A toy brand that sells online wants a battery-powered dancing robot with lights and music, for children from three years. It is bought as a gift and judged on its first minute. One switch should start a tune, flashing lights and a dance. The robot stands on two legs, swings its arms and legs, turns round on the spot and wanders a little, on tables and hard floors indoors. The light show should be seen from every side, and part of it should move faster than the dance.

Each robot travels alone in a parcel, and then meets children who drop it, bend its limbs and put fingers in the way. A limb that snaps or a lens that falls out comes back as a return, so forced parts should give way and recover. Parents change the cells with a household screwdriver, and nothing small may come loose while they do.

The maker is a toy factory with toolmaking, plastics moulding, decorating, sewing, electronics and packing lines. Its regular suppliers cover castings, pressings, turned and headed metal, springs, rubber, film, motors and circuit boards.

| Need | Target or limit |
|---|---|
| Volume | 300,000 a year |
| Height; width at rest | at most 220 mm; 150 mm |
| Depth, with its parts in any position | at most 90 mm |
| Mass with cells | at most 350 g |
| Supply | three AA cells (IEC LR6), 4.5 V, 2 W on average |
| Playing time | 3 h on a set of alkaline cells |
| Swing of arms and legs | at least 50° |
| Turning | at least one full turn in each dance cycle |
| Travel | at least 40 mm in each dance cycle |
| Force on a finger caught by a limb | at most 15 N |
| Twist on a leg at its hip | 0.45 N·m without damage |
| Drop on a hard floor | 0.85 m; cells stay enclosed, nothing small comes off |
| Standards | EN 71-1, EN IEC 62115 |

The designer's answer:

**What the dance asks of the machine**

Three motions run at very different speeds: a fast light, a turn of the body and a slow limb swing. The hardest work is standing up again from spread legs. At the 350 g limit the robot weighs 3.4 N. Abuse sets the rest: caught fingers, twisted legs and falls.

**How a standing robot starts to spin**

| Way to turn | At the brief's limits | Result |
|---|---|---|
| Driven wheels in the feet | a drive through each swinging hip, or a motor in each foot | too many moving joints |
| Post pushed down from the body | its own 17 mm stroke under 3.4 N, through a sliding gear | a second lifting drive |
| Turning post at fixed height; the legs spread and lower the body onto it | uses the leg swing that the dance needs anyway | chosen |

The hip stands 49.5 mm above the floor and the wheel axle hangs 40 mm below it. A 60° swing lowers the hip to 26.9 mm. The post carries a bell-shaped foot with its sole 17 mm up. It lands at 51°, and at 60° the heel wheels hang about 5 mm clear. The body then turns on the post.

For travel, a pawl in each heel lets its foot roll only toward the robot's right. One foot holds as the legs spread, the other as they close.

**One motor, three speeds**

Three motors would be simple to gear. At 17 g each, two more would take the 316 g design to 350 g before their gears. One size 130 motor therefore drives everything, at an estimated 0.76 mN·m and 9,500 rpm on 4.5 V. I count 0.85 efficiency a stage.

| Output | Ratio | Speed | Needs | Available alone |
|---|---|---|---|---|
| Propeller | 3.2² = 10.2 | 930 rpm | 2 mN·m (estimate) | 5.6 mN·m |
| Post | 3.2⁴ = 105 | 90 rpm | 35 mN·m | 42 mN·m |
| Limb crank | 881 | 11 rpm | 80 mN·m | 250 mN·m |

The post's need is what its rubber ring can pass to the floor: 0.8 × 3.1 N × 14.2 mm. As the body starts to turn, propeller and post together ask about 0.9 mN·m of the motor, so it slows briefly.

Most teeth are module 0.5, 10 into 32. The crank stage is module 0.7, 9 into 27. A stalled motor (about 3.5 mN·m) puts 0.19 N·m on the post wheel, which is 24 N at its 8 mm pitch radius. That wheel is 5 mm thick, where the other spur wheels have 1.6 to 3.6.

**Four limbs on one slider**

Plain cams would push each limb one way and need return springs. A crank and slider drives all four both ways and in time. The throw is 5.7 mm and the stroke 11.4 mm. The hip pins sit 11.4 / (tan 45° + tan 15°) = 9.0 mm inboard of the hips, which gives 60°.

As the bell leaves the floor, each foot carries 1.7 N at 33 mm from its hip, or 56 mN·m. Both legs load the slider with 12.3 N, about 14 N with friction. At the full throw that is 80 mN·m.

**Where a forced limb gives way**

A sprung dog clutch at the crank slips at an estimated 0.24 N·m. At the crank's dead centres it cannot protect a leg, because the slider is then locked. Each leg therefore turns on its hip piece and is held by a sprung plunger in a notch. It starts to lift at an estimated 0.09 N·m, above the 56 mN·m of standing up, and lets go at 0.13. With 0.6 mm spring wire it would let go at 0.18 N·m, or 17.5 N on a finger at the edge of the hip ball, 10.3 mm from the hip. The wire is therefore 0.56 mm, which makes the spring 0.73 times as stiff. As the legs spread, the robot's weight adds up to 56 mN·m to the squeeze, and 0.13 N·m would then make 18 N. So the notch's flank on that side rises at only 12°, against 30° on the other. With friction at 0.2, or 11°, it lets go at 0.13 × tan 23° / tan 41° = 0.064 N·m. The next stroke clicks the leg back. The arms are driven by cones on sprung fingers, which ride out at about 0.04 N·m.

Head and trunk are one piece in each shell, so no neck joint can part. Visor and chest window are cemented on flanges behind the shell and staked on four pegs each; whether they stay in is part of the drop test. The neck's corners are rounded 0.8 mm outside against notching, and 2.4 mm inside to keep the wall even. I take a knock on the bell as 100 N sideways, 22.5 mm below the post's bearing. That bends the 3 mm post to about 850 MPa, so it must be hardened to class 10.9, which yields at 940. The load is a guess, so drops must show that the post stays straight.

**Light, sound and cells**

A lit propeller is the fast light. Its board is to carry six lamps at six radii, which draw six rings. It spans 79 mm, so its circle stays inside the 90 mm depth. Two brass rings and bronze wipers feed it. It turns above the head, where nothing hides it from any side. One slide switch in the plus lead is to start light, tune and dance. Other lamps light the eyes, chest and hands; the program draws only the hands'.

The cells lie crosswise in the back. Upright they would take 55 of the trunk's 61 mm, and the door's latch below them needs another 9. The speaker sits behind holes in the back of the head.

The leads to hands, chest and cells run down the neck past the gearbox, with slack at the shoulders. The main board takes its leads through five keyed plugs. Only the two hand plugs are alike, and they may be swapped.

**What each piece is made of**

At 300,000 a year all plastic pieces are injection moulded. Body walls are 1.6 mm, with 1° draft outside and 0.6° on hidden cores. Most edges where the mould halves shut on each other lean 3.5°.

| Pieces | Material | Process |
|---|---|---|
| Shells, limbs, door, caps, crown panel, hip pieces, bell | ABS | moulded |
| Visor, chest window, propeller | tinted clear ABS | moulded |
| Hands | tinted PC | moulded |
| Gears, clutch cup, crank, slider, wheels, plungers | acetal | moulded |
| Gearbox, clutch dog, foot bearing, pawls, ring spacer | PA6 | moulded |
| Post | 23MnB4, hardened | cold headed |
| Other headed shafts | C10C steel | cold headed |
| Springs | spring steel | coiled |
| Cell plates; wipers | nickelled steel; phosphor bronze | stamped |
| Slip rings; grip ring | brass; rubber | sawn; die cut |
| Three boards | FR4 | etched and soldered |

Bought: motor, speaker, switch, hand lamps, cells, plugs and sockets, ISO 2338 pins and screws.

**Closing it up, and opening it again**

The rear gearbox half lies on its back and takes axles, clutch, post, motor, propeller and lay shaft one by one. The front half closes it, and the crank goes on outside. The gearbox is screwed into the rear shell. Limbs drop onto hollow bosses, the slider over them, then the chest and main boards. The front shell closes with eight screws from behind, and the same screws open it for repair. The cell door has a latch and a captive screw. Behind it the springs are soldered to plates that are cemented in, so nothing small is loose.

**Check against the brief**

| Target | Verdict |
|---|---|
| 300,000 a year | to be tested in the pilot run |
| Height 220, width 150 mm | met: 198 and about 135 mm with the limbs down |
| Depth 90 mm | met: 79 mm over the turning propeller |
| 350 g | met as drawn: 316 g, calculated; the bell's clutch and the boards' components have 34 g left |
| 4.5 V, 2 W | three AA cells fit; 4.5 V × 0.45 A = 2.0 W, current to be tested |
| 3 h | to be tested; it takes 1.35 Ah |
| Swing 50° | met: 60°, less about 3° of play |
| One turn | 8.4 post turns a cycle × 85°/360° = just under two; slip to be tested |
| Travel 40 mm | to be tested; 48 to 60 mm of path from the legs' spread alone, as a foot can roll back up to 6 mm before its pawl holds. Half comes before the spin and half after it, toward wherever the robot's right then lies, so the net travel can be less. At 48 mm of path the spin must end within 67° of a whole turn to leave 40 mm, or the bell's landing angle must change |
| Finger 15 N | to be tested; estimate at the edge of the hip ball: 0.13 N·m / 10.3 mm = 12.6 N as the legs close, and (0.064 + 0.056) N·m / 10.3 mm = 11.7 N as they spread, with the robot's weight |
| Leg twist 0.45 N·m | to be tested; the release should open far below it, but after 60° of free turn the leg meets a stop, whose strength has to be worked out |
| Drop 0.85 m | to be tested |
| EN 71-1, EN IEC 62115 | to be tested; the door screw is captive |

Weak spots:
- With 69 g of cells in the back and wheels reaching only 13.3 mm behind the middle, it tips backward at about 5°, against 11° forward. This stays open: the feet must get deeper, unless trials of the dance on tables and floors show that it stands.
- Nothing is sealed, so the robot must stay dry.

The worst one needs a new part. Bell and propeller have no clutch. A 0.34 N·m twist on the bell puts about 42 N on the post wheel's teeth, an estimated 34 to 46 MPa. Acetal yields near 65 but bears only about 30 repeatedly. Repeated twists can break the teeth, so before release the bell needs a clutch that slips above the 35 mN·m that the turn needs and below 0.34 × 30 / 46 = 0.22 N·m. A forced propeller simply turns the motor, through only 10 to 1. Until then the need that forced parts give way and recover is missed at the bell. Still to be worked out are the clutch's place, its spring and how the bell stays on the post while it slips; the model lacks this clutch.

design.py (build123d, millimetres) builds the pieces and their assembly, and ends with product, the parts list, where each made piece names the folder of its shop programs. Its other words: bodies: what moves as one, the first standing still; joins: how the copies of a body hold; joints: a tree, each at 0 in the pose drawn; holds_by: the pair that keeps a setting, or hand, or load; flexible: thin and springy; loops: pins that close a linkage; couples: gears, screws, belts and cables; followers: pushed along until they touch; cables: drawn only; order: each copy with the way it comes from, and how far; show: about six seconds of the product at work; bends: pressed aside as the other moves; yearly: how many are made in a year; spec: the ratings, loads, sizes and flows of such a product; drives: what moves each axis; tools: tool points with their payload. Part 1 of 3:

FILE: design.py
"""Dancing toy robot: one motor spins it on a post, swings its arms and legs and turns its lit propeller."""

import functools
import math

from build123d import *


FRONT, REAR = -1, 1  # the sides of the seam, along y
LEFT, RIGHT = 1, -1  # the robot's own, along x
BOTH = (-1, 1)
WALL = 1.6
DRAFT, CORE_DRAFT = 1, 0.6  # degrees, on the skin and on hidden bosses and pockets
SHUT_OFF = 3.5  # degrees, on the edges of openings, where the mould's halves shut on each other
CORNER_R = WALL / 2  # in the corners where walls meet
GAP = 0.15  # round lenses, door and panel
GROOVE_W, GROOVE_DEEP = 0.6, 0.35

# Tapping screws, and the wells and posts that take them
SCREW_D, LONG_SCREW, SHORT_SCREW, SMALL_SCREW_D = 2.3, 8, 6, 2
PILOT_D, CLEAR_D, POST_D = 1.9, 2.6, 4.6
WELL_D, WELL_BORE = 7.1, 4.8
SPIGOT = 1  # the post enters the well so far
SEAT = SPIGOT + WALL  # from the well's end to the screw's head

# Head: a barrel across x
HEAD_Z, HEAD_HALF, HEAD_HIGH, HEAD_DEEP, HEAD_END = 142.5, 48, 33, 38, 16.8
HEAD_SCREWS = [(s * x, z) for x, z in ((35, 124.5), (25.5, 164.5)) for s in BOTH]
EAR_ROOT_D, EAR_TIP_D, EAR_OUT = 28.2, 25.5, 7.6
EAR_SKIRT_D, EAR_SKIRT_HIGH = 33.2, 2.3  # it flares out to meet the head
EAR_NECK_D, EAR_CORNER_R, EAR_GATE_R = 30, 1, 14.1
EAR_FLANGE_D, EAR_FLANGE_X, EAR_FLANGE_T = 32, 44.8, 1.2
CROWN = [(-21.5, 0), (-20.5, 13), (20.5, 13), (21.5, 0), (20, -23), (-20, -23)]  # x, y
CROWN_R, CROWN_HOLE_D = 5, 7.8
VISOR = [(0, 151.6), (11, 151), (21, 149.5), (24.4, 154.7), (34.4, 147.4), (33.3, 134), (16, 129.7), (0, 127.6)]  # right half: x, z
BROW = {FRONT: (21, 156.2, 158), REAR: (23, 158, 160.3)}  # x and z of the line's corner, z at its middle
BROW_END = (37.5, 167.5)
CHIN, SMILE = [(15.3, 130.5), (20.5, 113.5)], (18.2, 121, 116.8)
GRILLE, GRILLE_D = [(4.9, 5), (9.7, 10)], 1.8  # rings round a middle hole: radius, count
SPEAKER_Y = 31.5

# Torso and pelvis. Rows: z, half width, depth to the front, depth to the rear
TORSO = [(49, 34, 23, 24.5), (55, 38, 27, 29), (68, 37.8, 29.5, 30.3), (81, 37, 30, 30.6), (94, 35.5, 28, 30.4), (106, 31.5, 24, 28.3), (110, 28.5, 20, 23.5)]
PELVIS = [(36.5, 18, 11.5, 12.5), (41, 22, 16.5, 18), (46, 24, 20.3, 21.8), (53, 25, 23, 24.5)]
FULL = {FRONT: 3, REAR: 5.5}  # how square the torso's section is
NECK_HALF, NECK_DEEP = 22, 17.5
CROTCH_HALF, CROTCH_TOP = 12, 41
CHEST = [(0, 94.3), (17.8, 93.9), (22.6, 87.2), (26.2, 79.8), (17.6, 68.4), (0, 67.6)]  # right half: x, z
COLLAR = [(-15.3, 109), (-15.3, 104.8), (15.3, 104.8), (15.3, 109)]
SIDE_BAND = [(24, 81.2), (40, 82.8), (40, 79.8), (24, 78.4)]
BELLY_LINE = (15.5, 48.2, 43.8)
DOT_D, DOT_PITCH, DOT_Z, DOT_HIGH = 5, 11.5, 62, 0.8

# Lenses
FACET_W, FACET_H, FACET_ROOT, FACET_TIP = 5, 6, 1.5, 2.3  # a diamond, and the wall at its corners and its point
LENS_FLANGE, LENS_BACK = 1.6, 3.1
VISOR_PEGS = [(0, 154.8, -29.9), (0, 124.4, -25.2), *[(s * 37.3, 141, -19.8) for s in BOTH]]  # x, z, y of the seat
CHEST_PEGS = [(s * 15, z, y) for z, y in ((97.2, -21.3), (64.8, -23.9)) for s in BOTH]
PEG_D, PEG_LONG, PEG_HEAD_D, PEG_HEAD_H, LENS_EAR_D = 2.4, 2.4, 4, 0.9, 5.6

# Limb pivots: x, z
SHOULDER, SHOULDER_R = (35, 103), 9
HIP, HIP_R = (24.5, 49.5), 10.3
BALL_Y = 3  # the balls' centres lie so far from the seam
ROOT_HALF, SLOT_HALF, PIVOT_BORE, HUB_D = 3.5, 3.75, 7.5, 10.2
SWING = 60
THIGH_NOTCH = [(7, 9.9), (20, 4.8), (20, -1.5), (7, -1.5)]  # room for the raised thigh, from the hip
THIGH_NOTCH_DEEP, THIGH_NOTCH_LEANS = 13, [SHUT_OFF, SHUT_OFF, DRAFT, DRAFT]  # one for each edge
ARM_FORK, HIP_FORK = 8, 45  # degrees above level with the limbs down
ARM_FORK_R, FORK_W, FORK_CLEAR = 13.6, 6.6, 0.8  # the arm's fork ends in an arc, FORK_CLEAR from the gearbox
HIP_FORK_LONG, HIP_FORK_ROOT_W, FORK_SLOT = 14, 9.6, 3.8
THRUST_RIB = (1.2, 12.6)  # wide and high; one in each shell keeps a leg from leaning

# Hip release: the leg turns on the hip piece, and a sprung plunger in the thigh holds it in a notch
HIP_DISC_R, HIP_WEB, HIP_BORE, SLEEVE_D, HIP_PLAY = 9.5, 3.4, 7.4, 9.8, 0.2
LEG_ANGLE, LEG_RING_R, LEG_NECK_W = -80.5, 6.7, 9.6
NOTCH_DEEP, NOTCH_ANGLE, PLUNGER_W, PLUNGER_END, CHANNEL_WALL = 1.1, 120, 4.2, 15.5, 1.2
NOTCH_RAMP, NOTCH_RAMP_LOW = 12, 0.15  # the flank that frees a leg caught as it spreads: its slope in degrees, and its height under the plunger's round nose
HIP_SPRING_D, HIP_SPRING_WIRE, HIP_SPRING_LONG = 3.6, 0.56, 8.7

# Limb bodies, from their pivots, clockwise. Rows: x, z, rounding of the corner, rounding of the next edge
ROUNDING = [(0, 0), (0.3, 0.04), (0.58, 0.17), (0.8, 0.39), (0.94, 0.68), (1, 1)]  # height, share of an edge's rounding
UPPER_ARM = [(12, 3, 1.5, 4), (18.5, -7.5, 5, 4), (21, -15.3, 1, 0.8), (9.3, -24.3, 1.5, 4), (3.5, -16.5, 4, 4), (2.3, -10.5, 1, 0.8)]
ELBOW = [(17, -11, 1, 3.5), (24, -22, 1, 0.8), (15, -29.5, 1, 3.5), (7.6, -19, 1, 0.8)]
FOREARM = [(25, -13.2, 2, 4.5), (29.3, -24.5, 6, 4.5), (29.3, -36, 1.2, 0.8), (16.4, -39.9, 2, 4.5), (10.8, -32.5, 4, 4.5), (10, -25.3, 1.2, 0.8)]
ARM = [(UPPER_ARM, 9.5), (ELBOW, 8.3), (FOREARM, 10.5)]  # each with half its depth
ARM_PANELS = [[(1, -14.5), (12, -6.3), (16.5, -15), (5, -24)], [(8.5, -30.7), (23.4, -19.6), (25.8, -26), (25.6, -34.2), (12.5, -38.2)]]  # lines that run on over the inner edge
ARM_SCREWS = [(10.8, -11), (21, -28.8)]
ARM_NECK_ANGLE, ARM_NECK_W, WIRE_NOTCH_ANGLE = -40, 9.6, 160
WRIST, WRIST_ANGLE = (23.2, -37.9), 17
WRIST_NECK, WRIST_FLANGE = (7, 10), (8.2, 13)  # across, deep
PALM = [(4.9, -0.1), (6.3, -9.8), (4.3, -13.9), (-3.6, -18), (-5.1, -15.1), (0.7, -11.9), (-1.6, -8.4), (-4.6, -0.1)]  # from the wrist
MIDDLE_FINGER = [(5.3, -0.2), (6.9, -10.2), (4.7, -14.5), (-4.6, -19.2), (-6.2, -16), (1, -12), (2.5, -7), (2.5, -0.2)]  # a step marks it off from the other two
THUMB = [(-1, -0.3), (-1.7, -8.3), (-3.6, -7.6), (-7.2, -11.5), (-8.9, -10), (-5.6, -2), (-4.9, -0.3)]
HAND_PLATE = [(3.3, -0.3), (5.5, -0.3), (6.9, -4.2), (7.3, -8.8), (4.8, -8.2)]  # raised on the back of the hand
HAND = [(PALM, 7), (MIDDLE_FINGER, 2.5), (THUMB, 4), (HAND_PLATE, 7.5)]
HAND_LAMP_Z = -1.5
THIGH = [(11.8, -3, 1.2, 5), (13.5, -14.5, 1.2, 0.8), (-7.6, -20.9, 1.2, 5), (-10.8, -10.3, 1.2, 0.8)]
KNEE = [(11, -9.5, 1, 4.5), (13.3, -23, 1, 0.8), (-3.6, -28.5, 1, 4.5), (-7.4, -15, 1, 0.8)]
SHIN = [(14.3, -16.3, 1.2, 6), (24.8, -30.3, 1.2, 1), (8, -48.8, 1, 1), (-5.8, -48.8, 8.5, 3), (-6, -24, 1.2, 1)]
SHOE = [(8, -29, 1, 5), (27, -30.5, 5, 6), (35, -35.5, 3, 10), (36.3, -46.5, 1.2, 0.8), (3, -48.3, 1, 0.8)]
LEG = [(THIGH, 12.5), (KNEE, 11), (SHIN, 16.5), (SHOE, 15.7)]
SHIN_LINE = [(11.8, -19.6), (18.6, -28.7)]
LEG_SCREWS = [(9, -11.3), (-4.5, -15.5), (23.5, -39)]
ANKLE, ANKLE_RING_D, ANKLE_Y = (12.5, -37.5), 15.8, 15.3
AXLE, AXLE_LONG = (3, -40), 30
ARCH_MOUTH = [(-3, -32.2), (-9, -32.2), (-9, -52), (11.4, -52), (11.4, -46.9), (3, -46.9)]  # blunts the arch's edges
ARCH_LEANS = [SHUT_OFF] * 4 + [DRAFT] * 2  # one for each edge
WHEEL_D, WHEEL_W, WHEEL_Y = 19, 3.5, 13.3  # WHEEL_Y: its outer face, as far out as the foot allows; the robot tips at 5 degrees backward and 11 forward
WHEEL_DISH, WHEEL_WEB, WHEEL_RIM = 1.3, 1.3, 1.8  # the axle's bosses reach into the dish
TREAD_RIBS, TREAD_GROOVE = 60, (0.45, 0.2)  # wide, deep

# Side step: a pawl falls into the fluted hub of each rear wheel, so that both feet roll only toward -x
RATCHET_TEETH, RATCHET_ROOT, RATCHET_TIP, RATCHET_FACE = 10, 2.6, 3.6, 72  # RATCHET_FACE: from the pawl's pivot to the tooth that it holds
PAWL_LONG, PAWL_T, PAWL_Y, PAWL_EYE_R, PAWL_PEG_D, PAWL_BOSS_D, PAWL_WINDOW = 13, 3, 3.5, 2.1, 2, 3.8, 6.8
PAWL_EYE_LONG = 6  # a hub on its front face keeps it square on the peg
PAWL_ANGLES = {LEFT: 25, RIGHT: 72}  # from the axle to the pivot; at these the pawl's weight holds it in through the leg's whole swing

# Cell bay: three AA cells (IEC LR6)
CELL_D, CELL_LONG, CELL_Y, CELL_Z, CELL_PITCH = 14.3, 50.3, 19.3, 82, 14.6
CELL_ZS = [CELL_Z + k * CELL_PITCH for k in (1, 0, -1)]
BAY_HALF, BAY_HIGH, BAY_WALL, BAY_RIB_Y = 27.6, 44.2, 1.4, 16
PLATE_T, PLATE_W, PLATE_Y, PLATE_GAP, TAG_W, TAG_LONG = 0.3, 7.6, 16, 1.4, 3.2, 8
TAG_HOLE = (0, PLATE_Y - CELL_Y - TAG_LONG + 1.6, 1)  # x, y, diameter
DIMPLE_D, DIMPLE_H = 2, 0.5  # meets the shortest plus nub of IEC LR6 clear of the plates' keepers
CELL_SPRING_D, CELL_SPRING_WIRE = 5.5, 0.5
CELL_SPRING_LONG = 2 * (BAY_HALF - PLATE_T) - CELL_LONG - DIMPLE_H
DOOR_HALF, DOOR_LOW, DOOR_TOP, DOOR_T, DOOR_STEP = 28.6, 58.5, 105.3, 1.5, 57.1
DOOR_RIM, DOOR_RIM_Y, DOOR_RIM_R = 1.5, 18, WALL / 4  # the frame that it lies on: its width, its inner face, and the round where it meets the wall
DOOR_TONGUE_X, DOOR_TONGUE_W, DOOR_TONGUE_Y, DOOR_TONGUE_PLAY = 13, 6, 23.5, 0.3
DOOR_CORNER, DOOR_CORNER_RELIEF = (13, 96), 1.2  # from this x and z on, the ledge is sunk for the door's top corners to swing
DOOR_SCREW, DOOR_TAB_W, DOOR_TAB_LOW, DOOR_TAB_Y, DOOR_SEAT_Y = (-13, 55), 8, 51.6, 23.5, 27
DOOR_SCREW_LONG, DOOR_THREAD_LONG, DOOR_NECK_D = 12, 6, 1.7  # a captive screw, as EN IEC 62115 asks
DOOR_LIP_D, DOOR_LIP_T, DOOR_CHAMBER_D, DOOR_PILOT_Y = 2, 1.2, 2.8, 20  # its neck lies in the lip, and its thread backs out into the chamber
LATCH_X, LATCH_W, LATCH_LOW, LATCH_PAD = 13.3, 8.6, 49.2, (28, 53.8)  # the thumb pad's end, y and z; 2 N lift it 3, which frees the barb
LATCH_T, LATCH_BEND_Y, LATCH_BARB_Y, LATCH_PLAY = 1.1, 14.5, 18.3, 0.7  # LATCH_PLAY lets the barb drop in although the U gives
BARB_X, BARB_W, BARB_HIGH = 11.6, 4.8, 0.8
LATCH_CATCH_Y = LATCH_BARB_Y + LATCH_PLAY
DOOR_PANEL = [(-22, 107), (-18, 91.5), (18, 91.5), (22, 107)]
DOOR_FRAMES = [(23, 82, 12), (29, 67, 12)]  # width, z, height
SWITCH_Z, SWITCH_Y, SWITCH_L, SWITCH_W, SWITCH_H, SWITCH_TRAVEL = 50.5, 20.5, 12.7, 6.9, 8, 4

# Gear train
MODULE, PINION, WHEEL, CROWN_TEETH = 0.5, 10, 32, 28
LAST_MODULE, LAST_PINION, LAST_WHEEL = 0.7, 9, 27  # the stage that turns the crank
PRESSURE, SHIFT, DEDENDUM, BACKLASH = 20, 0.25, 1.15, 0.04
CENTRES, LAST_CENTRES = MODULE * (PINION + WHEEL) / 2, LAST_MODULE * (LAST_PINION + LAST_WHEEL) / 2
SHAFT_D, PRESS, LIGHT_PRESS, RUN = 2, 0.05, 0.03, 0.12  # a bore is PRESS (in ABS, LIGHT_PRESS) under its shaft's knurl, or RUN over its shaft
AXLE_PRESS, LEAD_IN, END_PLAY, THRUST_PLAY = 0.02, 0.6, 0.3, 0.2  # a plain pin's seat is AXLE_PRESS under the pin, which keeps it upright until the cover takes its other end
SPLIT_RUN, BIAS = 0.2, 0.04  # the play of a split bearing; each lies BIAS nearer its mate, for the teeth push the shafts apart
WHEEL_T, FIRST_WHEEL_T, TOP_WHEEL_T, POST_WHEEL_T, CRANK_WHEEL_T = 2, 1.6, 3.6, 5, 3.6
LOOSE_PINION, LAY_PINION, FIRST_PINION, LONG_PINION, THIRD_PINION = 4.6, 3.55, 2.6, 8, 4.2  # their lengths
TOP_HUB_LONG, POST_HUB_LONG, LONG_HUB_LONG, THRUST_D, THRUST_HIGH = 0.7, 1.4, 0.3, 3.8, 0.4
GATE_R, CRANK_GATE_R, GATE_WELL_D, GATE_SINK = 4.8, 6.7, 2.6, 0.5  # each wheel's gate lies in a well, clear of all that runs on its face
MOTOR_Z = 110  # the 130 motor's front face
MOTOR_D, MOTOR_FLATS, MOTOR_LONG, MOTOR_CAP, MOTOR_SHAFT, MOTOR_OVERALL = 20.1, 15.1, 25, 5, 10, 38
MOTOR_NOSE, MOTOR_TAIL, MOTOR_BLOCK = (6.15, 1.7), (10, 2.3), (8.5, 1.4)
LAY_GEAR_Z, FIRST_GEAR_Z, LONG_GEAR_Z, POST_WHEEL_Z, TOP_GEAR_Z = 101.5, 97.9, 95.5, 94.8, 140.3
TOP_WHEEL_Z = TOP_GEAR_Z + TOP_HUB_LONG + TOP_WHEEL_T
LAY_Z, SPINDLE_Z, SPINDLE_LONG, COLLAR_D, COLLAR_T = 85.5, 138.7, 18, 3.2, 0.7
POST_SHAFT_D, POST_Z, POST_STEP_Z, POST_TOP_Z = 3, 23, 94.2, 99.3
POST_COLLAR_D, POST_PLAY = 4.6, 0.25  # collar and bell enclose only the nose's bearing, with this play on each side
CROWN_AT = (CENTRES, 81.5)
THIRD_ANGLE, CRANK_ANGLE = 240, 168  # from each shaft to the next
THIRD_AT = (CROWN_AT[0] + CENTRES * math.cos(math.radians(THIRD_ANGLE)), CROWN_AT[1] + CENTRES * math.sin(math.radians(THIRD_ANGLE)))
CRANK_AT = (THIRD_AT[0] + LAST_CENTRES * math.cos(math.radians(CRANK_ANGLE)), THIRD_AT[1] + LAST_CENTRES * math.sin(math.radians(CRANK_ANGLE)))
CROWN_TIP_Y, CROWN_ROOT_Y, CROWN_BACK_Y, CROWN_FACE = -2.2, -3.3, -4.8, 1
THIRD_Y, GEAR_AXLE_LONG, AXLE_SPARE = 6, 18, 0.8  # AXLE_SPARE takes the length tolerance of an ISO 2338 pin
AXLE_PLAY = 0.12  # of each gear axle in the front half
CRANK_WHEEL_Y, CRANK_SHAFT_D, CRANK_SHAFT_Y = 2, 3, -11.6
CRANK_COLLAR_D = 5  # the clutch spring presses the crank wheel against this collar
THROW, CRANK_D, CRANK_T, CRANK_Y, CRANK_PIN_D, CRANK_SQUARE = 5.7, 17, 2, -10.6, 4, 5.2

# Slip clutch: a greased dog, sprung into the crank wheel, drives the cup by four lugs
DOG_D, DOG_T, DOG_TEETH, DOG_HIGH, DOG_FLANK = 10, 1.2, 6, 0.7, 40
DOG_RADII, POCKET_RADII, DOG_TOOTH_ANGLE = (2.5, 4.5), (2.15, 5), 34  # the pockets are longer than the teeth, so that only the flanks touch
DOG_LUG_W, DOG_LUG_LONG, CUP_BORE, CUP_FLOOR_T, JOURNAL_D = 2.8, 3, 7.6, 1.4, 8
CLUTCH_SPRING_D, CLUTCH_SPRING_WIRE, CLUTCH_SPRING_LONG = 7.2, 0.9, 6.8
CUP_FLOOR_Y = CRANK_WHEEL_Y - DOG_T - CLUTCH_SPRING_LONG
CUP_RIM_Y = CRANK_WHEEL_Y - DOG_T - DOG_HIGH - END_PLAY

# Gearbox. Rooms: x, z
BOX_WALL, BOX_DEEP, NOSE_DEEP, TURRET_DEEP, NOSE_Z, NOSE_BEARING = 1.5, 8.8, 3.5, 5.5, 39.5, 2.5
ROOM_RIGHT, SHELF_Z = 19.4, 85.7
GEAR_ROOM = [(-5.5, 60.5), (5.5, 60.5), (10.6, 64.9), (ROOM_RIGHT, 75), (ROOM_RIGHT, 104.5), (14.2, 104.5), (14.2, 108.4), (-8.9, 108.4), (-8.9, 85.5), (-11.4, 85.5), (-17.5, 79.4), (-17.5, 70.7), (-11.4, 64.6)]
BOX_OUTLINE = [*GEAR_ROOM[:6], (14.2, 145.5), (-8.9, 145.5), (-8.9, 138.6), (-7.6, 137), (-7.6, 110), *GEAR_ROOM[7:]]
TURRET_LOW, TURRET_TOP = 147, 160.8
BOX_SCREWS = [(-7.5, 44), (7.5, 44), (-12.9, 91.5), (18.2, 126), (-12.9, 143)]
BOX_MOUNTS = [(-13.2, 99), (19.5, 66), (-19.5, 66), (18.6, 118.5)]
LUG_T, FRONT_LUG_T, LUG_GRIP, LUG_D, DOWEL_D = 2, 2.6, 6.6, 5.4, 3.6  # a hollow dowel at each screw lines the halves up
DATUM_DOWEL, DOWEL_PLAY, DOWEL_SLOT = BOX_SCREWS[2], 0.1, 0.4  # the dowel nearest the gears has a round socket; the others' sockets are slots that point at it, DOWEL_SLOT longer than wide, for the halves shrink by different amounts
FOOT_T, FOOT_EYE_R, FOOT_FRONT_Y, FOOT_POCKET_Y = 1.6, 2.7, -1.8, 4.5  # the plate that holds the lay shaft's foot
FOOT_Z, GEAR_AXLE_Y = LONG_GEAR_Z - LONG_PINION - FOOT_T - 0.1, BOX_DEEP + BOX_WALL - GEAR_AXLE_LONG

# Slider: drawn at the top of its stroke
STROKE = 2 * THROW
ARM_LEVER = STROKE / (math.tan(math.radians(ARM_FORK)) + math.tan(math.radians(SWING - ARM_FORK)))
HIP_LEVER = STROKE / (math.tan(math.radians(HIP_FORK)) + math.tan(math.radians(SWING - HIP_FORK)))
ARM_PIN = (SHOULDER[0] - ARM_LEVER, SHOULDER[1] + ARM_LEVER * math.tan(math.radians(ARM_FORK)))
HIP_PIN = (HIP[0] - HIP_LEVER, HIP[1] + HIP_LEVER * math.tan(math.radians(HIP_FORK)))
SLIDER_Y, SLIDER_T, SLIDER_FOOT_Y, SLIDER_PIN_D, SLIDER_PIN_Y = -12.9, 2.6, -4.1, 3.6, 0.5
FINGER_Z, FINGER_W, FINGER_T = 87, 4.6, 1.2  # a sprung finger for each arm: its root and section
CONE_D, CONE_HIGH, CONE_FLANK = 4.2, 2.4, 30  # its pin, which rides out of the arm's groove when the arm is forced
SPUR_Z, SPUR_W = 62.5, 3.9  # a stiff spur for each hip: the lower edge of its root, and its width
SLIDER = [(5, 106.5), (9, 96), (21, FINGER_Z), (30.2, FINGER_Z), (30.2, 83), (25.6, 70.9), (17.9, SPUR_Z), (8, SPUR_Z), (5, 57.3)]  # right half: x, z
SLIDER_FLANGE = [(13.7, 63.8), (22.2, 72.3), (22.2, 86.8), (25, 86.8), (25, 71.4), (16.4, 62.8), (13.7, 62.8)]  # it runs from the spur to the finger's post, and keeps the plate flat
GUIDE_ZS, GUIDE_D = (62.3, 90), 4.8

# Boards
MAIN_BOARD, MAIN_BOARD_T, MAIN_BOARD_Y, MAIN_BOARD_Z = (52, 28), 1.2, -16, 141
MAIN_HOLES, MAIN_RESTS = [(0, -2), (0, 10)], [(-8, -4), (12, -4)]
SOCKET_Y, SOCKET_PITCH = -7.75, 2  # JST PH
MOTOR_SOCKET, RIGHT_SOCKET, CHEST_SOCKET, SUPPLY_SOCKET, LEFT_SOCKET = SOCKETS = [(-19.5, 4), (-10, 2), (-1.5, 3), (10, 5), (21, 2)]  # x, ways; only the hands' are alike, and they may be swapped
CHEST_BOARD, CHEST_BOARD_T, CHEST_BOARD_Y, CHEST_BOARD_Z = (26, 36), 1, SLIDER_Y - SLIDER_T - 0.2, sum(GUIDE_ZS) / 2
EYE_X = 16  # the lamps behind the visor
CHEST_PADS = [(-10.5, 14.5), (-8, 14.5)]
BLADE_BOARD, BLADE_BOARD_T, BLADE_PADS = (62, 6.6), 0.8, [(-1.3, 0), (1.3, 0)]
BOARD_HOLE_D, PAD_HOLE_D = 2.7, 0.8

# Propeller, from its seam
PROPELLER_Z, SPAN, BLADE_W, BLADE_T, BLADE_WALL = 184.3, 79, 9.6, 4.2, 1.1
DOME_D, DOME_HIGH, NUB_D, DISH_DEEP = 21, 12.9, 5, 4.3
STUB_W, STUB_REACH, STUB_Z, STUB_T = 12.5, 17, 4.2, 3
BLEND = [(7, 6.5), (10.8, 3.9), (13.5, 2.9), (18, 2.4), (25, 1.9)]  # the dome flows into each blade: x, height
TIP_PEG_X, TIP_PEG_D, HUB_SCREW_Y, HUB_SEAT_Z = 34, 2, 6.9, -2.5
STEM_D, STEM_Z, STEM_FLOOR = 7, 151, 1  # the spindle is pressed in to the floor
RING_D, RING_SEAT_D, RING_LONG, RING_TOP = 7, 6, 3.8, 160
SPACER_D, SPACER_LONG = 7.4, 1.2  # it keeps the two poles apart
RING_ZS = (RING_TOP - 2 * RING_LONG - SPACER_LONG, RING_TOP - RING_LONG)
WIPER_X, WIPER_T, WIPER_W, WIPER_PAD, WIPER_BITE = 13, 0.2, 2, 6, 0.5

# Bell foot
BELL_D, BELL_Z, BELL_TOP_D, BELL_TOP_Z, BELL_STEM_D, BELL_RIM = 32, 18, 16, 33.3, 5.2, 2
BELL_GRIP = 7.5  # the length of the press fit
GRIP_D, GRIP_BORE, GRIP_T = 31.4, 25.4, 1

# Speaker, 28 mm
SPEAKER_D, SPEAKER_H, SPEAKER_RIM, SPEAKER_RIM_H, SPEAKER_TRAY, SPEAKER_FLOOR, SPEAKER_CUP = 28, 5, 2, 0.6, 2.6, 22, 13.5

UP, DOWN = (Align.CENTER, Align.CENTER, Align.MIN), (Align.CENTER, Align.CENTER, Align.MAX)


def tan(degrees):
    return math.tan(math.radians(degrees))


def polar(r, degrees):
    return r * math.cos(math.radians(degrees)), r * math.sin(math.radians(degrees))


def mirrored(half):
    """A whole outline from its right half."""
    return [*half, *[(-x, z) for x, z in reversed(half) if x]]


def oblong(x0, x1, z0, z1):
    return [(x0, z0), (x1, z0), (x1, z1), (x0, z1)]


def spoke(angle, r0, r1, width):
    """The outline of a bar that runs out from the origin."""
    c, s = polar(1, angle)
    return [(r * c - w * s, r * s + w * c) for r, w in oblong(r0, r1, -width / 2, width / 2)]


def moved_in(outline, gaps):
    """The corners of an outline whose edges are each moved in by their gap."""
    edges = list(zip(outline, [*outline[1:], outline[0]]))
    turn = math.copysign(1, sum((b[0] - a[0]) * (b[1] + a[1]) for a, b in edges))
    lines = []
    for (a, b), gap in zip(edges, gaps):
        n = Vector(b[1] - a[1], a[0] - b[0]).normalized() * turn
        lines.append((n.X, n.Y, n.X * a[0] + n.Y * a[1] + gap))
    return [((c * e - f * b) / (a * e - d * b), (a * f - d * c) / (a * e - d * b)) for (a, b, c), (d, e, f) in zip([lines[-1], *lines], lines)]


def grown(outline, by):
    return moved_in(outline, [-by] * len(outline))


def block(x0, x1, y0, y1, z0, z1):
    return Solid.make_box(abs(x1 - x0), abs(y1 - y0), abs(z1 - z0), Plane((min(x0, x1), min(y0, y1), min(z0, z1))))


def rod(at, y0, y1, d, taper=0):
    """A round along y, d across at y0, that narrows by taper degrees a side."""
    plane = Plane((at[0], y0, at[1]), x_dir=(0.6, 0, 0.8), z_dir=(0, y1 - y0, 0))
    if taper:
        return Solid.make_cone(d / 2, d / 2 - abs(y1 - y0) * tan(taper), abs(y1 - y0), plane)
    return Solid.make_cylinder(d / 2, abs(y1 - y0), plane)


def upright(x, z0, z1, d):
    return Solid.make_cylinder(d / 2, z1 - z0, Plane((x, 0, z0), x_dir=(0.6, 0.8, 0)))


def slab(outline, y0, y1, taper=0, r=0):
    """An outline in x and z, extruded along y from y0, with corners of radius r."""
    face = Face(Wire.make_polygon([(x, y0, z) for x, z in outline]))
    if r:
        face = face.fillet_2d(r, face.vertices())
    if face.normal_at().Y * (y1 - y0) < 0:
        face = -face
    return Solid.extrude_taper(face, (0, y1 - y0, 0), taper) if taper else Solid.extrude(face, (0, y1 - y0, 0))


def strut(outline, y0, other, y1):
    """A leg that leans or tapers from one outline to another."""
    return Solid.make_loft([Wire.make_polygon([(x, y, z) for x, z in corners]) for corners, y in ((outline, y0), (other, y1))], ruled=True)


def leaning(outline, y0, y1, leans):
    """An outline extruded along y from y0, each edge leaning in by its own angle."""
    return strut(outline, y0, moved_in(outline, [abs(y1 - y0) * tan(lean) for lean in leans]), y1)


def common(a, b):
    return Compound(a.intersect(b).solids())


def groove(path, side, skin, width=GROOVE_W):
    """The cutter for a line along a wire on the seam's plane, as deep as the inset skin."""
    return Solid.extrude(Face(path.offset_2d(width / 2, closed=True)), (0, side * 45, 0)).cut(skin)


def line(points):
    return Wire.make_polygon([(x, 0, z) for x, z in points], close=False)


def bow(x, z, middle):
    return Edge.make_three_point_arc((-x, 0, z), (0, 0, middle), (x, 0, z))


def within(features, side, skin):
    """Bosses and ribs, ended in the middle of the wall."""
    return features[0].fuse(*features[1:]).cut(block(-70, 70, 0, side * 60, -70, 200).cut(skin))


def well(at, end, reach=40):
    return rod(at, end, reach, WELL_D, -CORE_DRAFT)


def well_holes(at, end, reach=40):
    return [rod(at, end + SEAT, reach, WELL_BORE, -CORE_DRAFT), rod(at, end, end + SEAT, CLEAR_D), rod(at, end, end + SPIGOT, POST_D + 0.25)]


def post(at, top, foot):
    return rod(at, top, foot, POST_D, -CORE_DRAFT)


def pilot(at, mouth, floor):
    return rod(at, mouth, floor, PILOT_D, CORE_DRAFT)


# ---- The skin


def lofted(sections):
    """A loft through open curves, each closed by its chord."""
    wires = []
    for points in sections:
        curve = Edge.make_spline([Vector(p) for p in points], parameters=list(range(len(points))))
        wires.append(Wire([curve, Edge.make_line(points[-1], points[0])]))
    return Solid.make_loft(wires)


def barrel(x, middle, inset):
    """Half the head's height or depth at x: an arc from its middle to the ears."""
    r = (HEAD_HALF**2 + (middle - HEAD_END) ** 2) / (2 * (middle - HEAD_END))
    return middle - r + math.sqrt((r - inset) ** 2 - x * x)


@functools.cache
def head(side, inset=0):
    """The front or rear half of the head, or its top half for side 0."""
    sections, reach = [], 93 + inset
    for x in [(HEAD_HALF - inset) * k / 3 for k in range(-3, 4)]:
        ring = [polar(1, side * 90 + reach * k / 6) for k in range(-6, 7)]
        ring = [(s * barrel(x, HEAD_DEEP, inset), c * barrel(x, HEAD_HIGH, inset)) for c, s in ring]
        sections.append([(x - (x / (HEAD_HALF - inset)) ** 5 * side * y * tan(DRAFT), y, HEAD_Z + z) for y, z in ring])
    return lofted(sections)


def head_y(x, z, inset):
    return -barrel(x, HEAD_DEEP, inset) * math.sqrt(1 - ((z - HEAD_Z) / barrel(x, HEAD_HIGH, inset)) ** 2)


def level(row, side, full, past, inset=0, rise=0, tilt=0):
    """Half a rounded section at a row's height. It starts past the seam and leans in by the draft."""
    z, half, deep = row[0], row[1] - inset, row[2 if side == FRONT else 3] - inset
    points = []
    for c, s in [polar(1, 180 * k / 16) for k in range(17)]:
        r = (abs(c) ** full + abs(s) ** full) ** (-1 / full)
        y = (deep + past) * r * s - past
        points.append(((half - y * tan(DRAFT)) * r * c, side * y, z + rise + tilt * y * tan(DRAFT)))
    return points


@functools.cache
def torso(side, inset=0):
    """The trunk, with a chamfer at the belt and one at the collar."""
    draws, rises, tilts = [0.55, 1.05, 1, 1, 1.03, 1.15, 0.4], [1, 0.35, 0, 0, 0, -0.3, -1], [1, 0, 0, 0, 0, 0, -1]
    levels = [level(row, side, FULL[side], 1 + inset / 5, a * inset, b * inset, c) for row, a, b, c in zip(TORSO, draws, rises, tilts)]
    return lofted(levels[1:-1]).fuse(lofted(levels[:2]), lofted(levels[-2:]), glue=True)


def chest_y(x, z, inset):
    a, b = next((a, b) for a, b in zip(TORSO, TORSO[1:]) if b[0] > z)
    half, deep = (a[k] + (b[k] - a[k]) * (z - a[0]) / (b[0] - a[0]) - inset for k in (1, 2))
    return -deep * (1 - (abs(x) / half) ** FULL[FRONT]) ** (1 / FULL[FRONT])


@functools.cache
def pelvis(side, inset=0):
    draws, rises, tilts = [0.45, 0.8, 0.9, 0.9], [1, 0.6, 0.4, 0.4], [1, 0, 0, 0]
    return lofted([level(row, side, 2.6, 0.6 + inset / 5, a * inset, b * inset, c) for row, a, b, c in zip(PELVIS, draws, rises, tilts)])


@functools.cache
def hull_parts(side, inset=0):
    """Trunk, head, neck, pelvis, hip balls and shoulder balls."""
    neck = lofted([level((z, NECK_HALF, NECK_DEEP, NECK_DEEP), side, 2.3, 0.3 + inset / 5, inset) for z in (105, 122)])
    corners = [slab(oblong(s * (CROTCH_HALF - inset), s * 40, 25, CROTCH_TOP + inset), side * 30, -side * 2, DRAFT) for s in BOTH]
    corners = [Pos(-s * 30 * tan(DRAFT), 0, 30 * tan(DRAFT)) * c for s, c in zip(BOTH, corners)]
    balls = [Solid.make_sphere(r - inset, Plane((s * x, side * BALL_Y, z), x_dir=(-s, 0, 0), z_dir=(0, 1, 0))) for (x, z), r in ((HIP, HIP_R), (SHOULDER, SHOULDER_R)) for s in BOTH]
    return torso(side, inset), head(side, inset), neck, pelvis(side, inset).cut(*corners), *balls


@functools.cache
def hull(side, inset=0):
    """All these as one half body."""
    trunk, *others = hull_parts(side, inset)
    return trunk.fuse(*others)


def creases(body, parts):
    """The body's edges along which two of the parts meet."""
    return [edge for edge in body.edges() if sum(part.distance_to(edge @ 0.5) < 0.01 for part in parts) > 1]


def pebble(outline, high, side, inset=0):
    """A half body on an outline, whose edges round over toward a flat face."""
    wires, past = [], 0.5 * bool(inset)
    for rise, draw in ROUNDING:
        y = rise * (high - inset + past) - past
        corners = moved_in(outline, [inset + draw * max(row[3] - inset / 2, 0.4) + y * tan(DRAFT) for row in outline])
        corners = [Vector(x, side * y, z) for x, z in corners]
        bends = []
        for a, b, c, row in zip([corners[-1], *corners], corners, [*corners[1:], corners[0]], outline):
            before, after = (b + (p - b) * min(row[2] / (p - b).length, 0.45) for p in (a, c))
            bends.append((before, b, after))
        wires.append(Wire([e for a, b in zip(bends, [*bends[1:], bends[0]]) for e in (Edge.make_bezier(*a), Edge.make_line(a[2], b[0]))]))
    return Solid.make_loft(wires)


# ---- Body shells

PIVOTS = [(s * x, z) for x, z in (SHOULDER, HIP) for s in BOTH]
SHELL_SCREWS, WELL_END = HEAD_SCREWS + PIVOTS, -ROOT_HALF - 0.1  # the wells reach past the seam
DOOR = oblong(-DOOR_HALF, DOOR_HALF, DOOR_LOW, DOOR_TOP)
LATCH_WINDOW = oblong(LATCH_X - LATCH_W / 2 - 0.3, LATCH_X + LATCH_W / 2 + 0.3, LATCH_LOW, DOOR_LOW - 0.1)
PLATE_X = BAY_HALF - PLATE_T


def crown_window(grow=0):
    face = Face(Wire.make_polygon([(x, y, HEAD_Z + 16) for x, y in grown(CROWN, grow)]))
    corners = [v for v in face.vertices() if abs(v.Y) > 5]
    return Solid.extrude(face.fillet_2d(CROWN_R + grow, corners), (0, 0, 60))


def thigh_notch(s, side, deep=THIGH_NOTCH_DEEP):
    notch = leaning([(s * (HIP[0] + x), HIP[1] + z) for x, z in THIGH_NOTCH], 0, side * deep, THIGH_NOTCH_LEANS)
    return notch.cut(rod((s * HIP[0], HIP[1]), -side, side * 31, 2 * HIP_R + 0.1, -CORE_DRAFT))


def seam_openings(side):
    """What is cut from the seam: for ear caps, crown panel, the limbs' roots and the post."""
    cuts = [crown_window(), upright(0, 15, PELVIS[0][0] + 3, BELL_STEM_D + 0.6)]
    for s in BOTH:
        hip = (s * HIP[0], HIP[1])
        cuts.append(Solid.make_cylinder(EAR_NECK_D / 2 + GAP, 30, Plane((s * EAR_FLANGE_X, 0, HEAD_Z), x_dir=(0, -side, 0), z_dir=(s, 0, 0))))
        cuts.append(rod((s * SHOULDER[0], SHOULDER[1]), side * SLOT_HALF, -side * 2, 2 * SHOULDER_R + 0.8, -SHUT_OFF))
        cuts.append(rod(hip, side * SLOT_HALF, -side * 2, 2 * HIP_R + 1, -SHUT_OFF))
    return cuts


def ear_ribs(side):
    """They back the ear caps' flanges."""
    x = EAR_FLANGE_X - 0.1
    return [slab(oblong(s * (x - 1.4), s * x, HEAD_Z - 10, HEAD_Z + 10), side * 20, side * 12, CORE_DRAFT) for s in BOTH]


def thigh_arches(side):
    """Walls round the notches that the raised thighs enter."""
    arches = []
    for s in BOTH:
        hip, outline = (s * HIP[0], HIP[1]), [(s * (HIP[0] + x), HIP[1] + z) for x, z in THIGH_NOTCH]
        arches.append(slab(grown(outline, 1.2), 0, side * 30, -CORE_DRAFT).cut(rod(hip, -side, side * 31, 2 * HIP_R - 2.4, CORE_DRAFT), thigh_notch(s, side, 31)))
    return arches


def thrust_ribs(side):
    (wide, high), (x, z) = THRUST_RIB, HIP
    return [slab(oblong(s * x - wide / 2, s * x + wide / 2, z - high / 2, z + high / 2), side * (ROOT_HALF + GAP), side * 30, -CORE_DRAFT) for s in BOTH]


def brow(side):
    x, z, middle = BROW[side]
    return Wire([*line([(-BROW_END[0], BROW_END[1]), (-x, z)]).edges(), bow(x, z, middle), *line([(x, z), BROW_END]).edges()])


def bare_shell(side):
    past_seam = block(-70, 70, 0, -side * 20, 0, 200)
    room = hull(side, WALL).cut(Pos(0, -side * 0.3) * past_seam)
    with BuildPart() as shell:
        add(hull(side))
        add(past_seam, mode=Mode.SUBTRACT)
        fillet(creases(shell.part, hull_parts(side)[:-2]), CORNER_R)  # round the neck, under the belt and round the hip balls
        add(room.fillet(CORNER_R + WALL, creases(room, hull_parts(side, WALL)[:3])), mode=Mode.SUBTRACT)  # the wall runs evenly through the neck
        add(within(thigh_arches(side), side, hull(side, WALL / 2)))
        add(past_seam, mode=Mode.SUBTRACT)
        add([*seam_openings(side), *[thigh_notch(s, side) for s in BOTH]], mode=Mode.SUBTRACT)
        add(groove(brow(side), side, head(side, GROOVE_DEEP)), mode=Mode.SUBTRACT)
    return shell.part


def make_front_shell(staked=True):
    face, chest, pegs = head(FRONT, GROOVE_DEEP), torso(FRONT, GROOVE_DEEP), VISOR_PEGS + CHEST_PEGS
    with BuildPart() as shell:
        add(bare_shell(FRONT))
        for s in BOTH:  # chin lines and side bands
            add(groove(line([(s * x, z) for x, z in CHIN]), FRONT, face).intersect(block(-40, 40, -45, -13, 114, 140)), mode=Mode.SUBTRACT)
            add(slab([(s * x, z) for x, z in SIDE_BAND], 0.5, -40).cut(chest), mode=Mode.SUBTRACT)
        add(groove(Wire([bow(*SMILE)]), FRONT, face), mode=Mode.SUBTRACT)
        add(groove(line(COLLAR), FRONT, chest), mode=Mode.SUBTRACT)
        add(groove(Wire([bow(*BELLY_LINE)]), FRONT, pelvis(FRONT, GROOVE_DEEP)).intersect(block(-20, 20, -45, -14, 40, 50)), mode=Mode.SUBTRACT)
        r = DOT_D**2 / (8 * DOT_HIGH) + DOT_HIGH / 2  # four domed buttons
        dots = [Solid.make_sphere(r, Plane((x, chest_y(x, DOT_Z, -DOT_HIGH) + r, DOT_Z), x_dir=(0, 1, 0))) for x in (DOT_PITCH * (k - 1.5) for k in range(4))]
        add(Compound(dots).cut(chest))
        add([slab(mirrored(window), -12, -45, r=0.6) for window in (VISOR, CHEST)], mode=Mode.SUBTRACT)
        posts = [post(at, WELL_END + SPIGOT, -40) for at in SHELL_SCREWS]
        studs = [rod((x, z), y, -40, PEG_D, -CORE_DRAFT) for x, z, y in pegs]
        add(within([*posts, *studs, *ear_ribs(FRONT), *thrust_ribs(FRONT)], FRONT, hull(FRONT, WALL / 2)))
        for x, z, y in pegs:  # the pegs are melted over the lenses' ears
            add(rod((x, z), y, y + PEG_HEAD_H, PEG_HEAD_D) if staked else rod((x, z), y, y + PEG_LONG, PEG_D, CORE_DRAFT))
        add([pilot(at, WELL_END + SPIGOT, head_y(*at, WALL) + 2) for at in HEAD_SCREWS], mode=Mode.SUBTRACT)
        add([pilot(at, WELL_END + SPIGOT, -BALL_Y - SHOULDER_R + WALL + 0.2) for at in PIVOTS], mode=Mode.SUBTRACT)
    return shell.part


def bay(grow=0):
    """Three troughs and the room behind them."""
    half, high = BAY_HALF + grow, BAY_HIGH / 2 + grow
    troughs = [Solid.make_cylinder(CELL_D / 2 + 0.2 + grow, 2 * half, Plane((-half, CELL_Y, z), x_dir=(0, 1, 0), z_dir=(1, 0, 0))) for z in CELL_ZS]
    room = slab(oblong(-half, half, CELL_Z - high, CELL_Z + high), BAY_RIB_Y - 1.3 * grow, 40, -CORE_DRAFT)
    if not grow:
        room = room.fillet(BAY_WALL / 2, room.edges().group_by(Axis.Y)[0].filter_by(Axis.X))
    floor = slab(oblong(-half, half, 0, 200), BAY_RIB_Y - 1.3 * grow, 5, CORE_DRAFT)
    return room.fuse(*[part for trough in troughs for part in trough.intersect(floor).solids()])


def tongue(s, low, top, play=0):
    return oblong(s * DOOR_TONGUE_X - DOOR_TONGUE_W / 2 - play, s * DOOR_TONGUE_X + DOOR_TONGUE_W / 2 + play, low, top)


def tongue_pockets():
    """Each one's floor falls away steeply where it opens into its notch."""
    lip, sill, end = DOOR_TONGUE_Y + 1.3 + DOOR_TONGUE_PLAY, DOOR_TONGUE_Y - 1.2, BAY_RIB_Y - 2
    pockets = []
    for s in BOTH:
        outline = tongue(s, DOOR_TOP + 0.1, DOOR_TOP + 1.8, 0.2)
        middle = moved_in(outline, [(sill - lip) * tan(lean) for lean in (SHUT_OFF, CORE_DRAFT, CORE_DRAFT, CORE_DRAFT)])
        pockets.append(strut(outline, lip, middle, sill).fuse(slab(middle, sill, end, -CORE_DRAFT)))
    return pockets


def tongue_notches():
    return [slab(tongue(s, DOOR_TOP - 3, DOOR_TOP + 0.1, 0.2), DOOR_TONGUE_Y - 1.2, 40, -CORE_DRAFT) for s in BOTH]


def barb_room():
    return slab(oblong(BARB_X - BARB_W / 2 - 0.3, BARB_X + BARB_W / 2 + 0.3, LATCH_LOW - BARB_HIGH - 0.1, LATCH_LOW + 1), LATCH_CATCH_Y, 12, -CORE_DRAFT)


def latch_window():
    """Its sill is drafted outward, its sides and top inward."""
    inner, outer = 12, 40
    lean = (inner - outer) * tan(CORE_DRAFT)
    return strut(moved_in(LATCH_WINDOW, [0, lean, lean, lean]), inner, moved_in(LATCH_WINDOW, [lean, 0, 0, 0]), outer)


def door_tab():
    return oblong(DOOR_SCREW[0] - DOOR_TAB_W / 2, DOOR_SCREW[0] + DOOR_TAB_W / 2, DOOR_TAB_LOW, DOOR_LOW)


def tab_recess(grow=0):
    return slab(grown(door_tab(), grow + 0.25), DOOR_TAB_Y - grow, 40, -DRAFT)


def door_corner(s, grow=0):
    return grown(oblong(s * DOOR_CORNER[0], s * (DOOR_HALF + 0.15), DOOR_CORNER[1], DOOR_TOP + 0.15), grow)


def switch_recess(grow=0):
    return slab(grown(oblong(-5.5, 5.5, SWITCH_Z - 2.8, SWITCH_Z + 2.8), grow), SWITCH_Y + 1.4 - grow, 40, -DRAFT)

def make_rear_shell():
    pocket = grown(oblong(-SWITCH_L / 2, SWITCH_L / 2, SWITCH_Z - SWITCH_W / 2, SWITCH_Z + SWITCH_W / 2), GAP)
    centre, (x, z), floor = (0, HEAD_Z), DOOR_SCREW, DOOR_SEAT_Y - DOOR_SCREW_LONG - 0.8
    with BuildPart() as shell:
        add(bare_shell(REAR))
        inside = [*[well(at, WELL_END) for at in SHELL_SCREWS], *ear_ribs(REAR), *thrust_ribs(REAR)]
        inside += [bay(BAY_WALL), slab(grown(DOOR, DOOR_RIM), DOOR_RIM_Y, 40, -CORE_DRAFT)]  # cell bay, and the frame that the door lies on
        inside += [slab(door_corner(s, 1.3), 16.5, 40, -CORE_DRAFT) for s in BOTH]
        inside += [tab_recess(1.3), slab(oblong(x - LUG_D / 2, x + LUG_D / 2, z - LUG_D / 2, DOOR_LOW + 0.3), floor - 1.2, 30, -CORE_DRAFT, 2)]
        inside += [slab(grown(pocket, 1.2), SWITCH_Y - 5, 40, -CORE_DRAFT)]
        inside += [block(LATCH_WINDOW[0][0], BARB_X + BARB_W / 2 + 1, LATCH_CATCH_Y, 30, LATCH_LOW - 1.6, LATCH_LOW + 1)]  # the latch's catch
        inside += [post(at, LUG_T, BAY_RIB_Y if at[1] < DOOR_TOP else 40) for at in BOX_MOUNTS]
        ring = rod(centre, SPEAKER_Y - 2.2, 40, SPEAKER_D + 2.6, -CORE_DRAFT)
        inside += [ring.cut(rod(centre, 20, SPEAKER_Y, SPEAKER_D + 0.3), rod(centre, SPEAKER_Y, 41, SPEAKER_D - 2.6, CORE_DRAFT))]
        add(within(inside, REAR, hull(REAR, WALL / 2)))
        add(bay(), mode=Mode.SUBTRACT)
        add(slab(grown(DOOR, 0.1), 18.5, 40, -CORE_DRAFT, 1.5).cut(torso(REAR, DOOR_T + 0.05)), mode=Mode.SUBTRACT)
        add([slab(door_corner(s), 18, 40, -CORE_DRAFT, 1.5).cut(torso(REAR, DOOR_T + DOOR_CORNER_RELIEF)) for s in BOTH], mode=Mode.SUBTRACT)
        for s in BOTH:  # ledges and keepers for the contact plates; the wall is relieved behind each
            for k in range(4):
                z = CELL_Z + (k - 1.5) * CELL_PITCH
                low, top = max(z - 2.4, CELL_Z - BAY_HIGH / 2 - 0.3), min(z + 2.4, CELL_Z + BAY_HIGH / 2 + 0.3)
                relief = oblong(s * (BAY_HALF - 0.7), s * (BAY_HALF + 0.7), max(low, CELL_Z - BAY_HIGH / 2), min(top, CELL_Z + BAY_HIGH / 2))
                add(slab(relief, PLATE_Y, 30, -CORE_DRAFT, 0.5).intersect(torso(REAR, 1)), mode=Mode.SUBTRACT)
                add(slab(oblong(s * (PLATE_X - 1.1), s * (BAY_HALF + 0.3), low, top), PLATE_Y, PLATE_Y - 3).intersect(bay(0.5)))
                add(block(s * (PLATE_X - 1.1), s * (PLATE_X - 0.1), PLATE_Y, PLATE_Y + 2.8, low, top))
            z = CELL_Z + s * CELL_PITCH / 2
            add(block(s * (PLATE_X - 0.5), s * (BAY_HALF + 1), PLATE_Y - 0.5, PLATE_Y + 2.8, z - PLATE_GAP / 2 + 0.1, z + PLATE_GAP / 2 - 0.1))  # parts the two plates
            z = CELL_Z + s * CELL_PITCH
            add(slab(oblong(s * (BAY_HALF - 1.1), s * BAY_HALF, z - TAG_W / 2 - 0.3, z + TAG_W / 2 + 0.3), 8, PLATE_Y, -CORE_DRAFT), mode=Mode.SUBTRACT)  # for a solder tag
        add([*tongue_pockets(), *tongue_notches(), tab_recess(), switch_recess()], mode=Mode.SUBTRACT)
        add([latch_window(), barb_room(), slab(pocket, SWITCH_Y, 10, -CORE_DRAFT)], mode=Mode.SUBTRACT)
        add(block(-4.5, 4.5, SWITCH_Y - 1, 28, SWITCH_Z - 2, SWITCH_Z + 2), mode=Mode.SUBTRACT)  # the switch lever's slot
        add([hole for at in SHELL_SCREWS for hole in well_holes(at, WELL_END)], mode=Mode.SUBTRACT)
        add([rod(DOOR_SCREW, DOOR_PILOT_Y, DOOR_TAB_Y, DOOR_CHAMBER_D, -CORE_DRAFT), pilot(DOOR_SCREW, DOOR_PILOT_Y, floor)], mode=Mode.SUBTRACT)
        add([pilot(at, LUG_T, LUG_T + (7.5 if at[1] < DOOR_TOP else 12)) for at in BOX_MOUNTS], mode=Mode.SUBTRACT)
        with BuildSketch(Plane.XZ.offset(-SPEAKER_Y - 1)):
            with Locations(centre):
                Circle(GRILLE_D / 2)
                for r, count in GRILLE:
                    with PolarLocations(r, count, 90):
                        Circle(GRILLE_D / 2)
        extrude(amount=-10, mode=Mode.SUBTRACT)
        frame_sides = shell.edges().filter_by(lambda edge: abs(abs(edge.center().X) - DOOR_HALF - DOOR_RIM) < 0.2 and edge.length > BAY_HIGH / 2)
        fillet(frame_sides.filter_by_position(Axis.Y, DOOR_RIM_Y + 2, 40), DOOR_RIM_R)
    return shell.part


def latch_room():
    """The latch's width, with its draft."""
    return slab(oblong(LATCH_X - LATCH_W / 2, LATCH_X + LATCH_W / 2, 30, DOOR_LOW + 1), LATCH_PAD[0], 9, CORE_DRAFT)


def latch_hollow(reach=0.5):
    """The inside of the latch's U, which a slide draws out sideways."""
    top, low, (pad_y, pad_z) = DOOR_STEP - 0.35, LATCH_LOW + LATCH_T + 0.55, LATCH_PAD
    with BuildPart() as hollow:
        with BuildSketch(Plane.YZ.offset(LATCH_X - LATCH_W / 2 - 0.5)):
            with BuildLine():
                Polyline((LATCH_BEND_Y, low), (24, low - 0.2), (pad_y - 1.3, pad_z), (pad_y + 3, pad_z), (pad_y + 3, top + 0.3), (LATCH_BEND_Y, top))
                ThreePointArc((LATCH_BEND_Y, top), (LATCH_BEND_Y - (top - low) / 2, (top + low) / 2), (LATCH_BEND_Y, low))
            make_face()
        extrude(amount=LATCH_W + 0.5 + reach, taper=-CORE_DRAFT)
    return hollow.part


def make_door():
    top, low, bend, (pad_y, pad_z) = DOOR_STEP + LATCH_T, LATCH_LOW + 0.2, LATCH_BEND_Y, LATCH_PAD
    with BuildPart() as door:
        add([slab(DOOR, 18.5, 40, r=1.4), block(LATCH_X - LATCH_W / 2, LATCH_X + LATCH_W / 2, 20, 40, DOOR_STEP - 0.2, DOOR_LOW + 1)])
        add(torso(REAR, DOOR_T), mode=Mode.SUBTRACT)
        add(slab(grown(door_tab(), 0.1), 30, DOOR_TAB_Y, DRAFT))  # screw tab
        add(torso(REAR), mode=Mode.INTERSECT)
        skin = torso(REAR, GROOVE_DEEP)
        add(groove(line(DOOR_PANEL), REAR, skin), mode=Mode.SUBTRACT)
        for wide, middle, high in DOOR_FRAMES:
            frame = oblong(-wide / 2, wide / 2, middle - high / 2, middle + high / 2)
            add(slab(frame, 20, 40, r=1).cut(slab(grown(frame, -GROOVE_W), 19, 41, r=0.4), skin), mode=Mode.SUBTRACT)
        for s in BOTH:  # tongues under the shell
            add(strut(tongue(s, DOOR_TOP - 1.2, DOOR_TOP + 0.05), DOOR_TONGUE_Y, tongue(s, DOOR_TOP - 1.5, DOOR_TOP, 0.06), DOOR_TONGUE_Y + 3.8))
            add(slab(tongue(s, DOOR_TOP - 1, DOOR_TOP + 1.5), DOOR_TONGUE_Y, DOOR_TONGUE_Y + 1.3))
        add([rod(DOOR_SCREW, DOOR_SEAT_Y, 35, WELL_BORE), rod(DOOR_SCREW, 20, 30, DOOR_LIP_D), rod(DOOR_SCREW, 20, DOOR_SEAT_Y - DOOR_LIP_T, DOOR_CHAMBER_D)], mode=Mode.SUBTRACT)
        with BuildSketch(Plane.YZ.offset(LATCH_X)):  # the latch: a sprung U with a barb and a thumb pad, its legs leaning open
            with BuildLine():
                Polyline((bend, top - 0.3), (pad_y, top), (pad_y, pad_z - 0.3), (24.6, low + 0.1), (LATCH_BARB_Y, low), (bend, low + 0.3))
                ThreePointArc((bend, low + 0.3), (bend + 0.3 - (top - low) / 2, (top + low) / 2), (bend, top - 0.3))
            make_face()
        add(extrude(amount=LATCH_W, both=True, mode=Mode.PRIVATE).intersect(latch_room()))
        with BuildSketch(Plane.YZ.offset(BARB_X)):
            Polygon((bend, low + 0.5), (bend, low + 0.3), (LATCH_BARB_Y - 0.5, low - BARB_HIGH), (LATCH_BARB_Y, low - BARB_HIGH), (LATCH_BARB_Y, low + 0.5), align=None)
        extrude(amount=BARB_W / 2, both=True)
        add(latch_hollow(), mode=Mode.SUBTRACT)
    return door.part


def facets(depth, outline):
    """The core behind a lens: a field of low diamond pyramids on the skin."""
    xs, zs = zip(*outline)
    across, low, top = math.ceil(2 * max(xs) / FACET_W), math.floor(2 * min(zs) / FACET_H), math.ceil(2 * max(zs) / FACET_H)

    def node(i, j):
        x, z = i * FACET_W / 2, j * FACET_H / 2
        return x, depth(x, z, FACET_TIP if (i + j) % 2 else FACET_ROOT), z

    corners = []
    for i in range(-across, across):
        for j in range(low, top):
            cell = [(i, j), (i + 1, j), (i + 1, j + 1), (i, j + 1)]
            a, b, c, d = (node(*cell[(k + i + j) % 4]) for k in range(4))
            corners += [(a, b, c), (a, c, d)]
    rim = [(i, low) for i in range(-across, across)] + [(across, j) for j in range(low, top)] + [(i, top) for i in range(across, -across, -1)] + [(-across, j) for j in range(top, low, -1)]
    corners += [(node(*a), node(*b), (0, 200, sum(zs) / len(zs))) for a, b in zip(rim, [*rim[1:], rim[0]])]
    return Solid(Shell([Face(Wire.make_polygon(c)) for c in corners]))


def lens(half, skin, depth, pegs):
    outline = mirrored(half)
    with BuildPart() as part:
        add(slab(grown(outline, LENS_FLANGE), -12, -45, r=1))  # flange behind the shell
        add([rod((x, z), -12, -45, LENS_EAR_D) for x, z, y in pegs])
        add(skin(FRONT, WALL + 0.05), mode=Mode.INTERSECT)
        add(slab(grown(outline, -0.05), -20, -45, CORE_DRAFT, 0.8).intersect(skin(FRONT)))
        add(skin(FRONT, LENS_BACK).cut(*[rod((x, z), y, y - 9, LENS_EAR_D - 0.6, -CORE_DRAFT) for x, z, y in pegs]), mode=Mode.SUBTRACT)
        add(facets(depth, outline).intersect(slab(grown(outline, -1.6), -10, -45)), mode=Mode.SUBTRACT)
        add([rod((x, z), y + 1, -45, PEG_D + 0.1, -CORE_DRAFT) for x, z, y in pegs], mode=Mode.SUBTRACT)
    return part.part


def make_visor():
    return lens(VISOR, head, head_y, VISOR_PEGS)


def make_chest_window():
    return lens(CHEST, torso, chest_y, CHEST_PEGS)


def make_crown_panel():
    low = TURRET_TOP + BOX_WALL + END_PLAY
    with BuildPart() as panel:
        add(crown_window(-GAP).intersect(head(0)))
        add(block(-15, 15, CROWN[-1][1] - 2, CROWN[1][1] + 2.2, HEAD_Z + 15, 200).intersect(head(0, WALL + 0.1)))  # lips under the shells
        add(head(0, LENS_BACK), mode=Mode.SUBTRACT)
        add(crown_window(-1.6).intersect(head(0, WALL - 0.1)), mode=Mode.SUBTRACT)
        with Locations((0, 0, low)):  # a collar that reaches down to the gearbox and steadies the propeller's stem
            Cone(CROWN_HOLE_D / 2 + 1.3, CROWN_HOLE_D / 2 + 1.45, HEAD_Z + HEAD_HIGH - 1.2 - low, align=UP)
            Cone(CROWN_HOLE_D / 2 + 0.15, CROWN_HOLE_D / 2, HEAD_Z + HEAD_HIGH + 0.5 - low, align=UP, mode=Mode.SUBTRACT)
    return panel.part
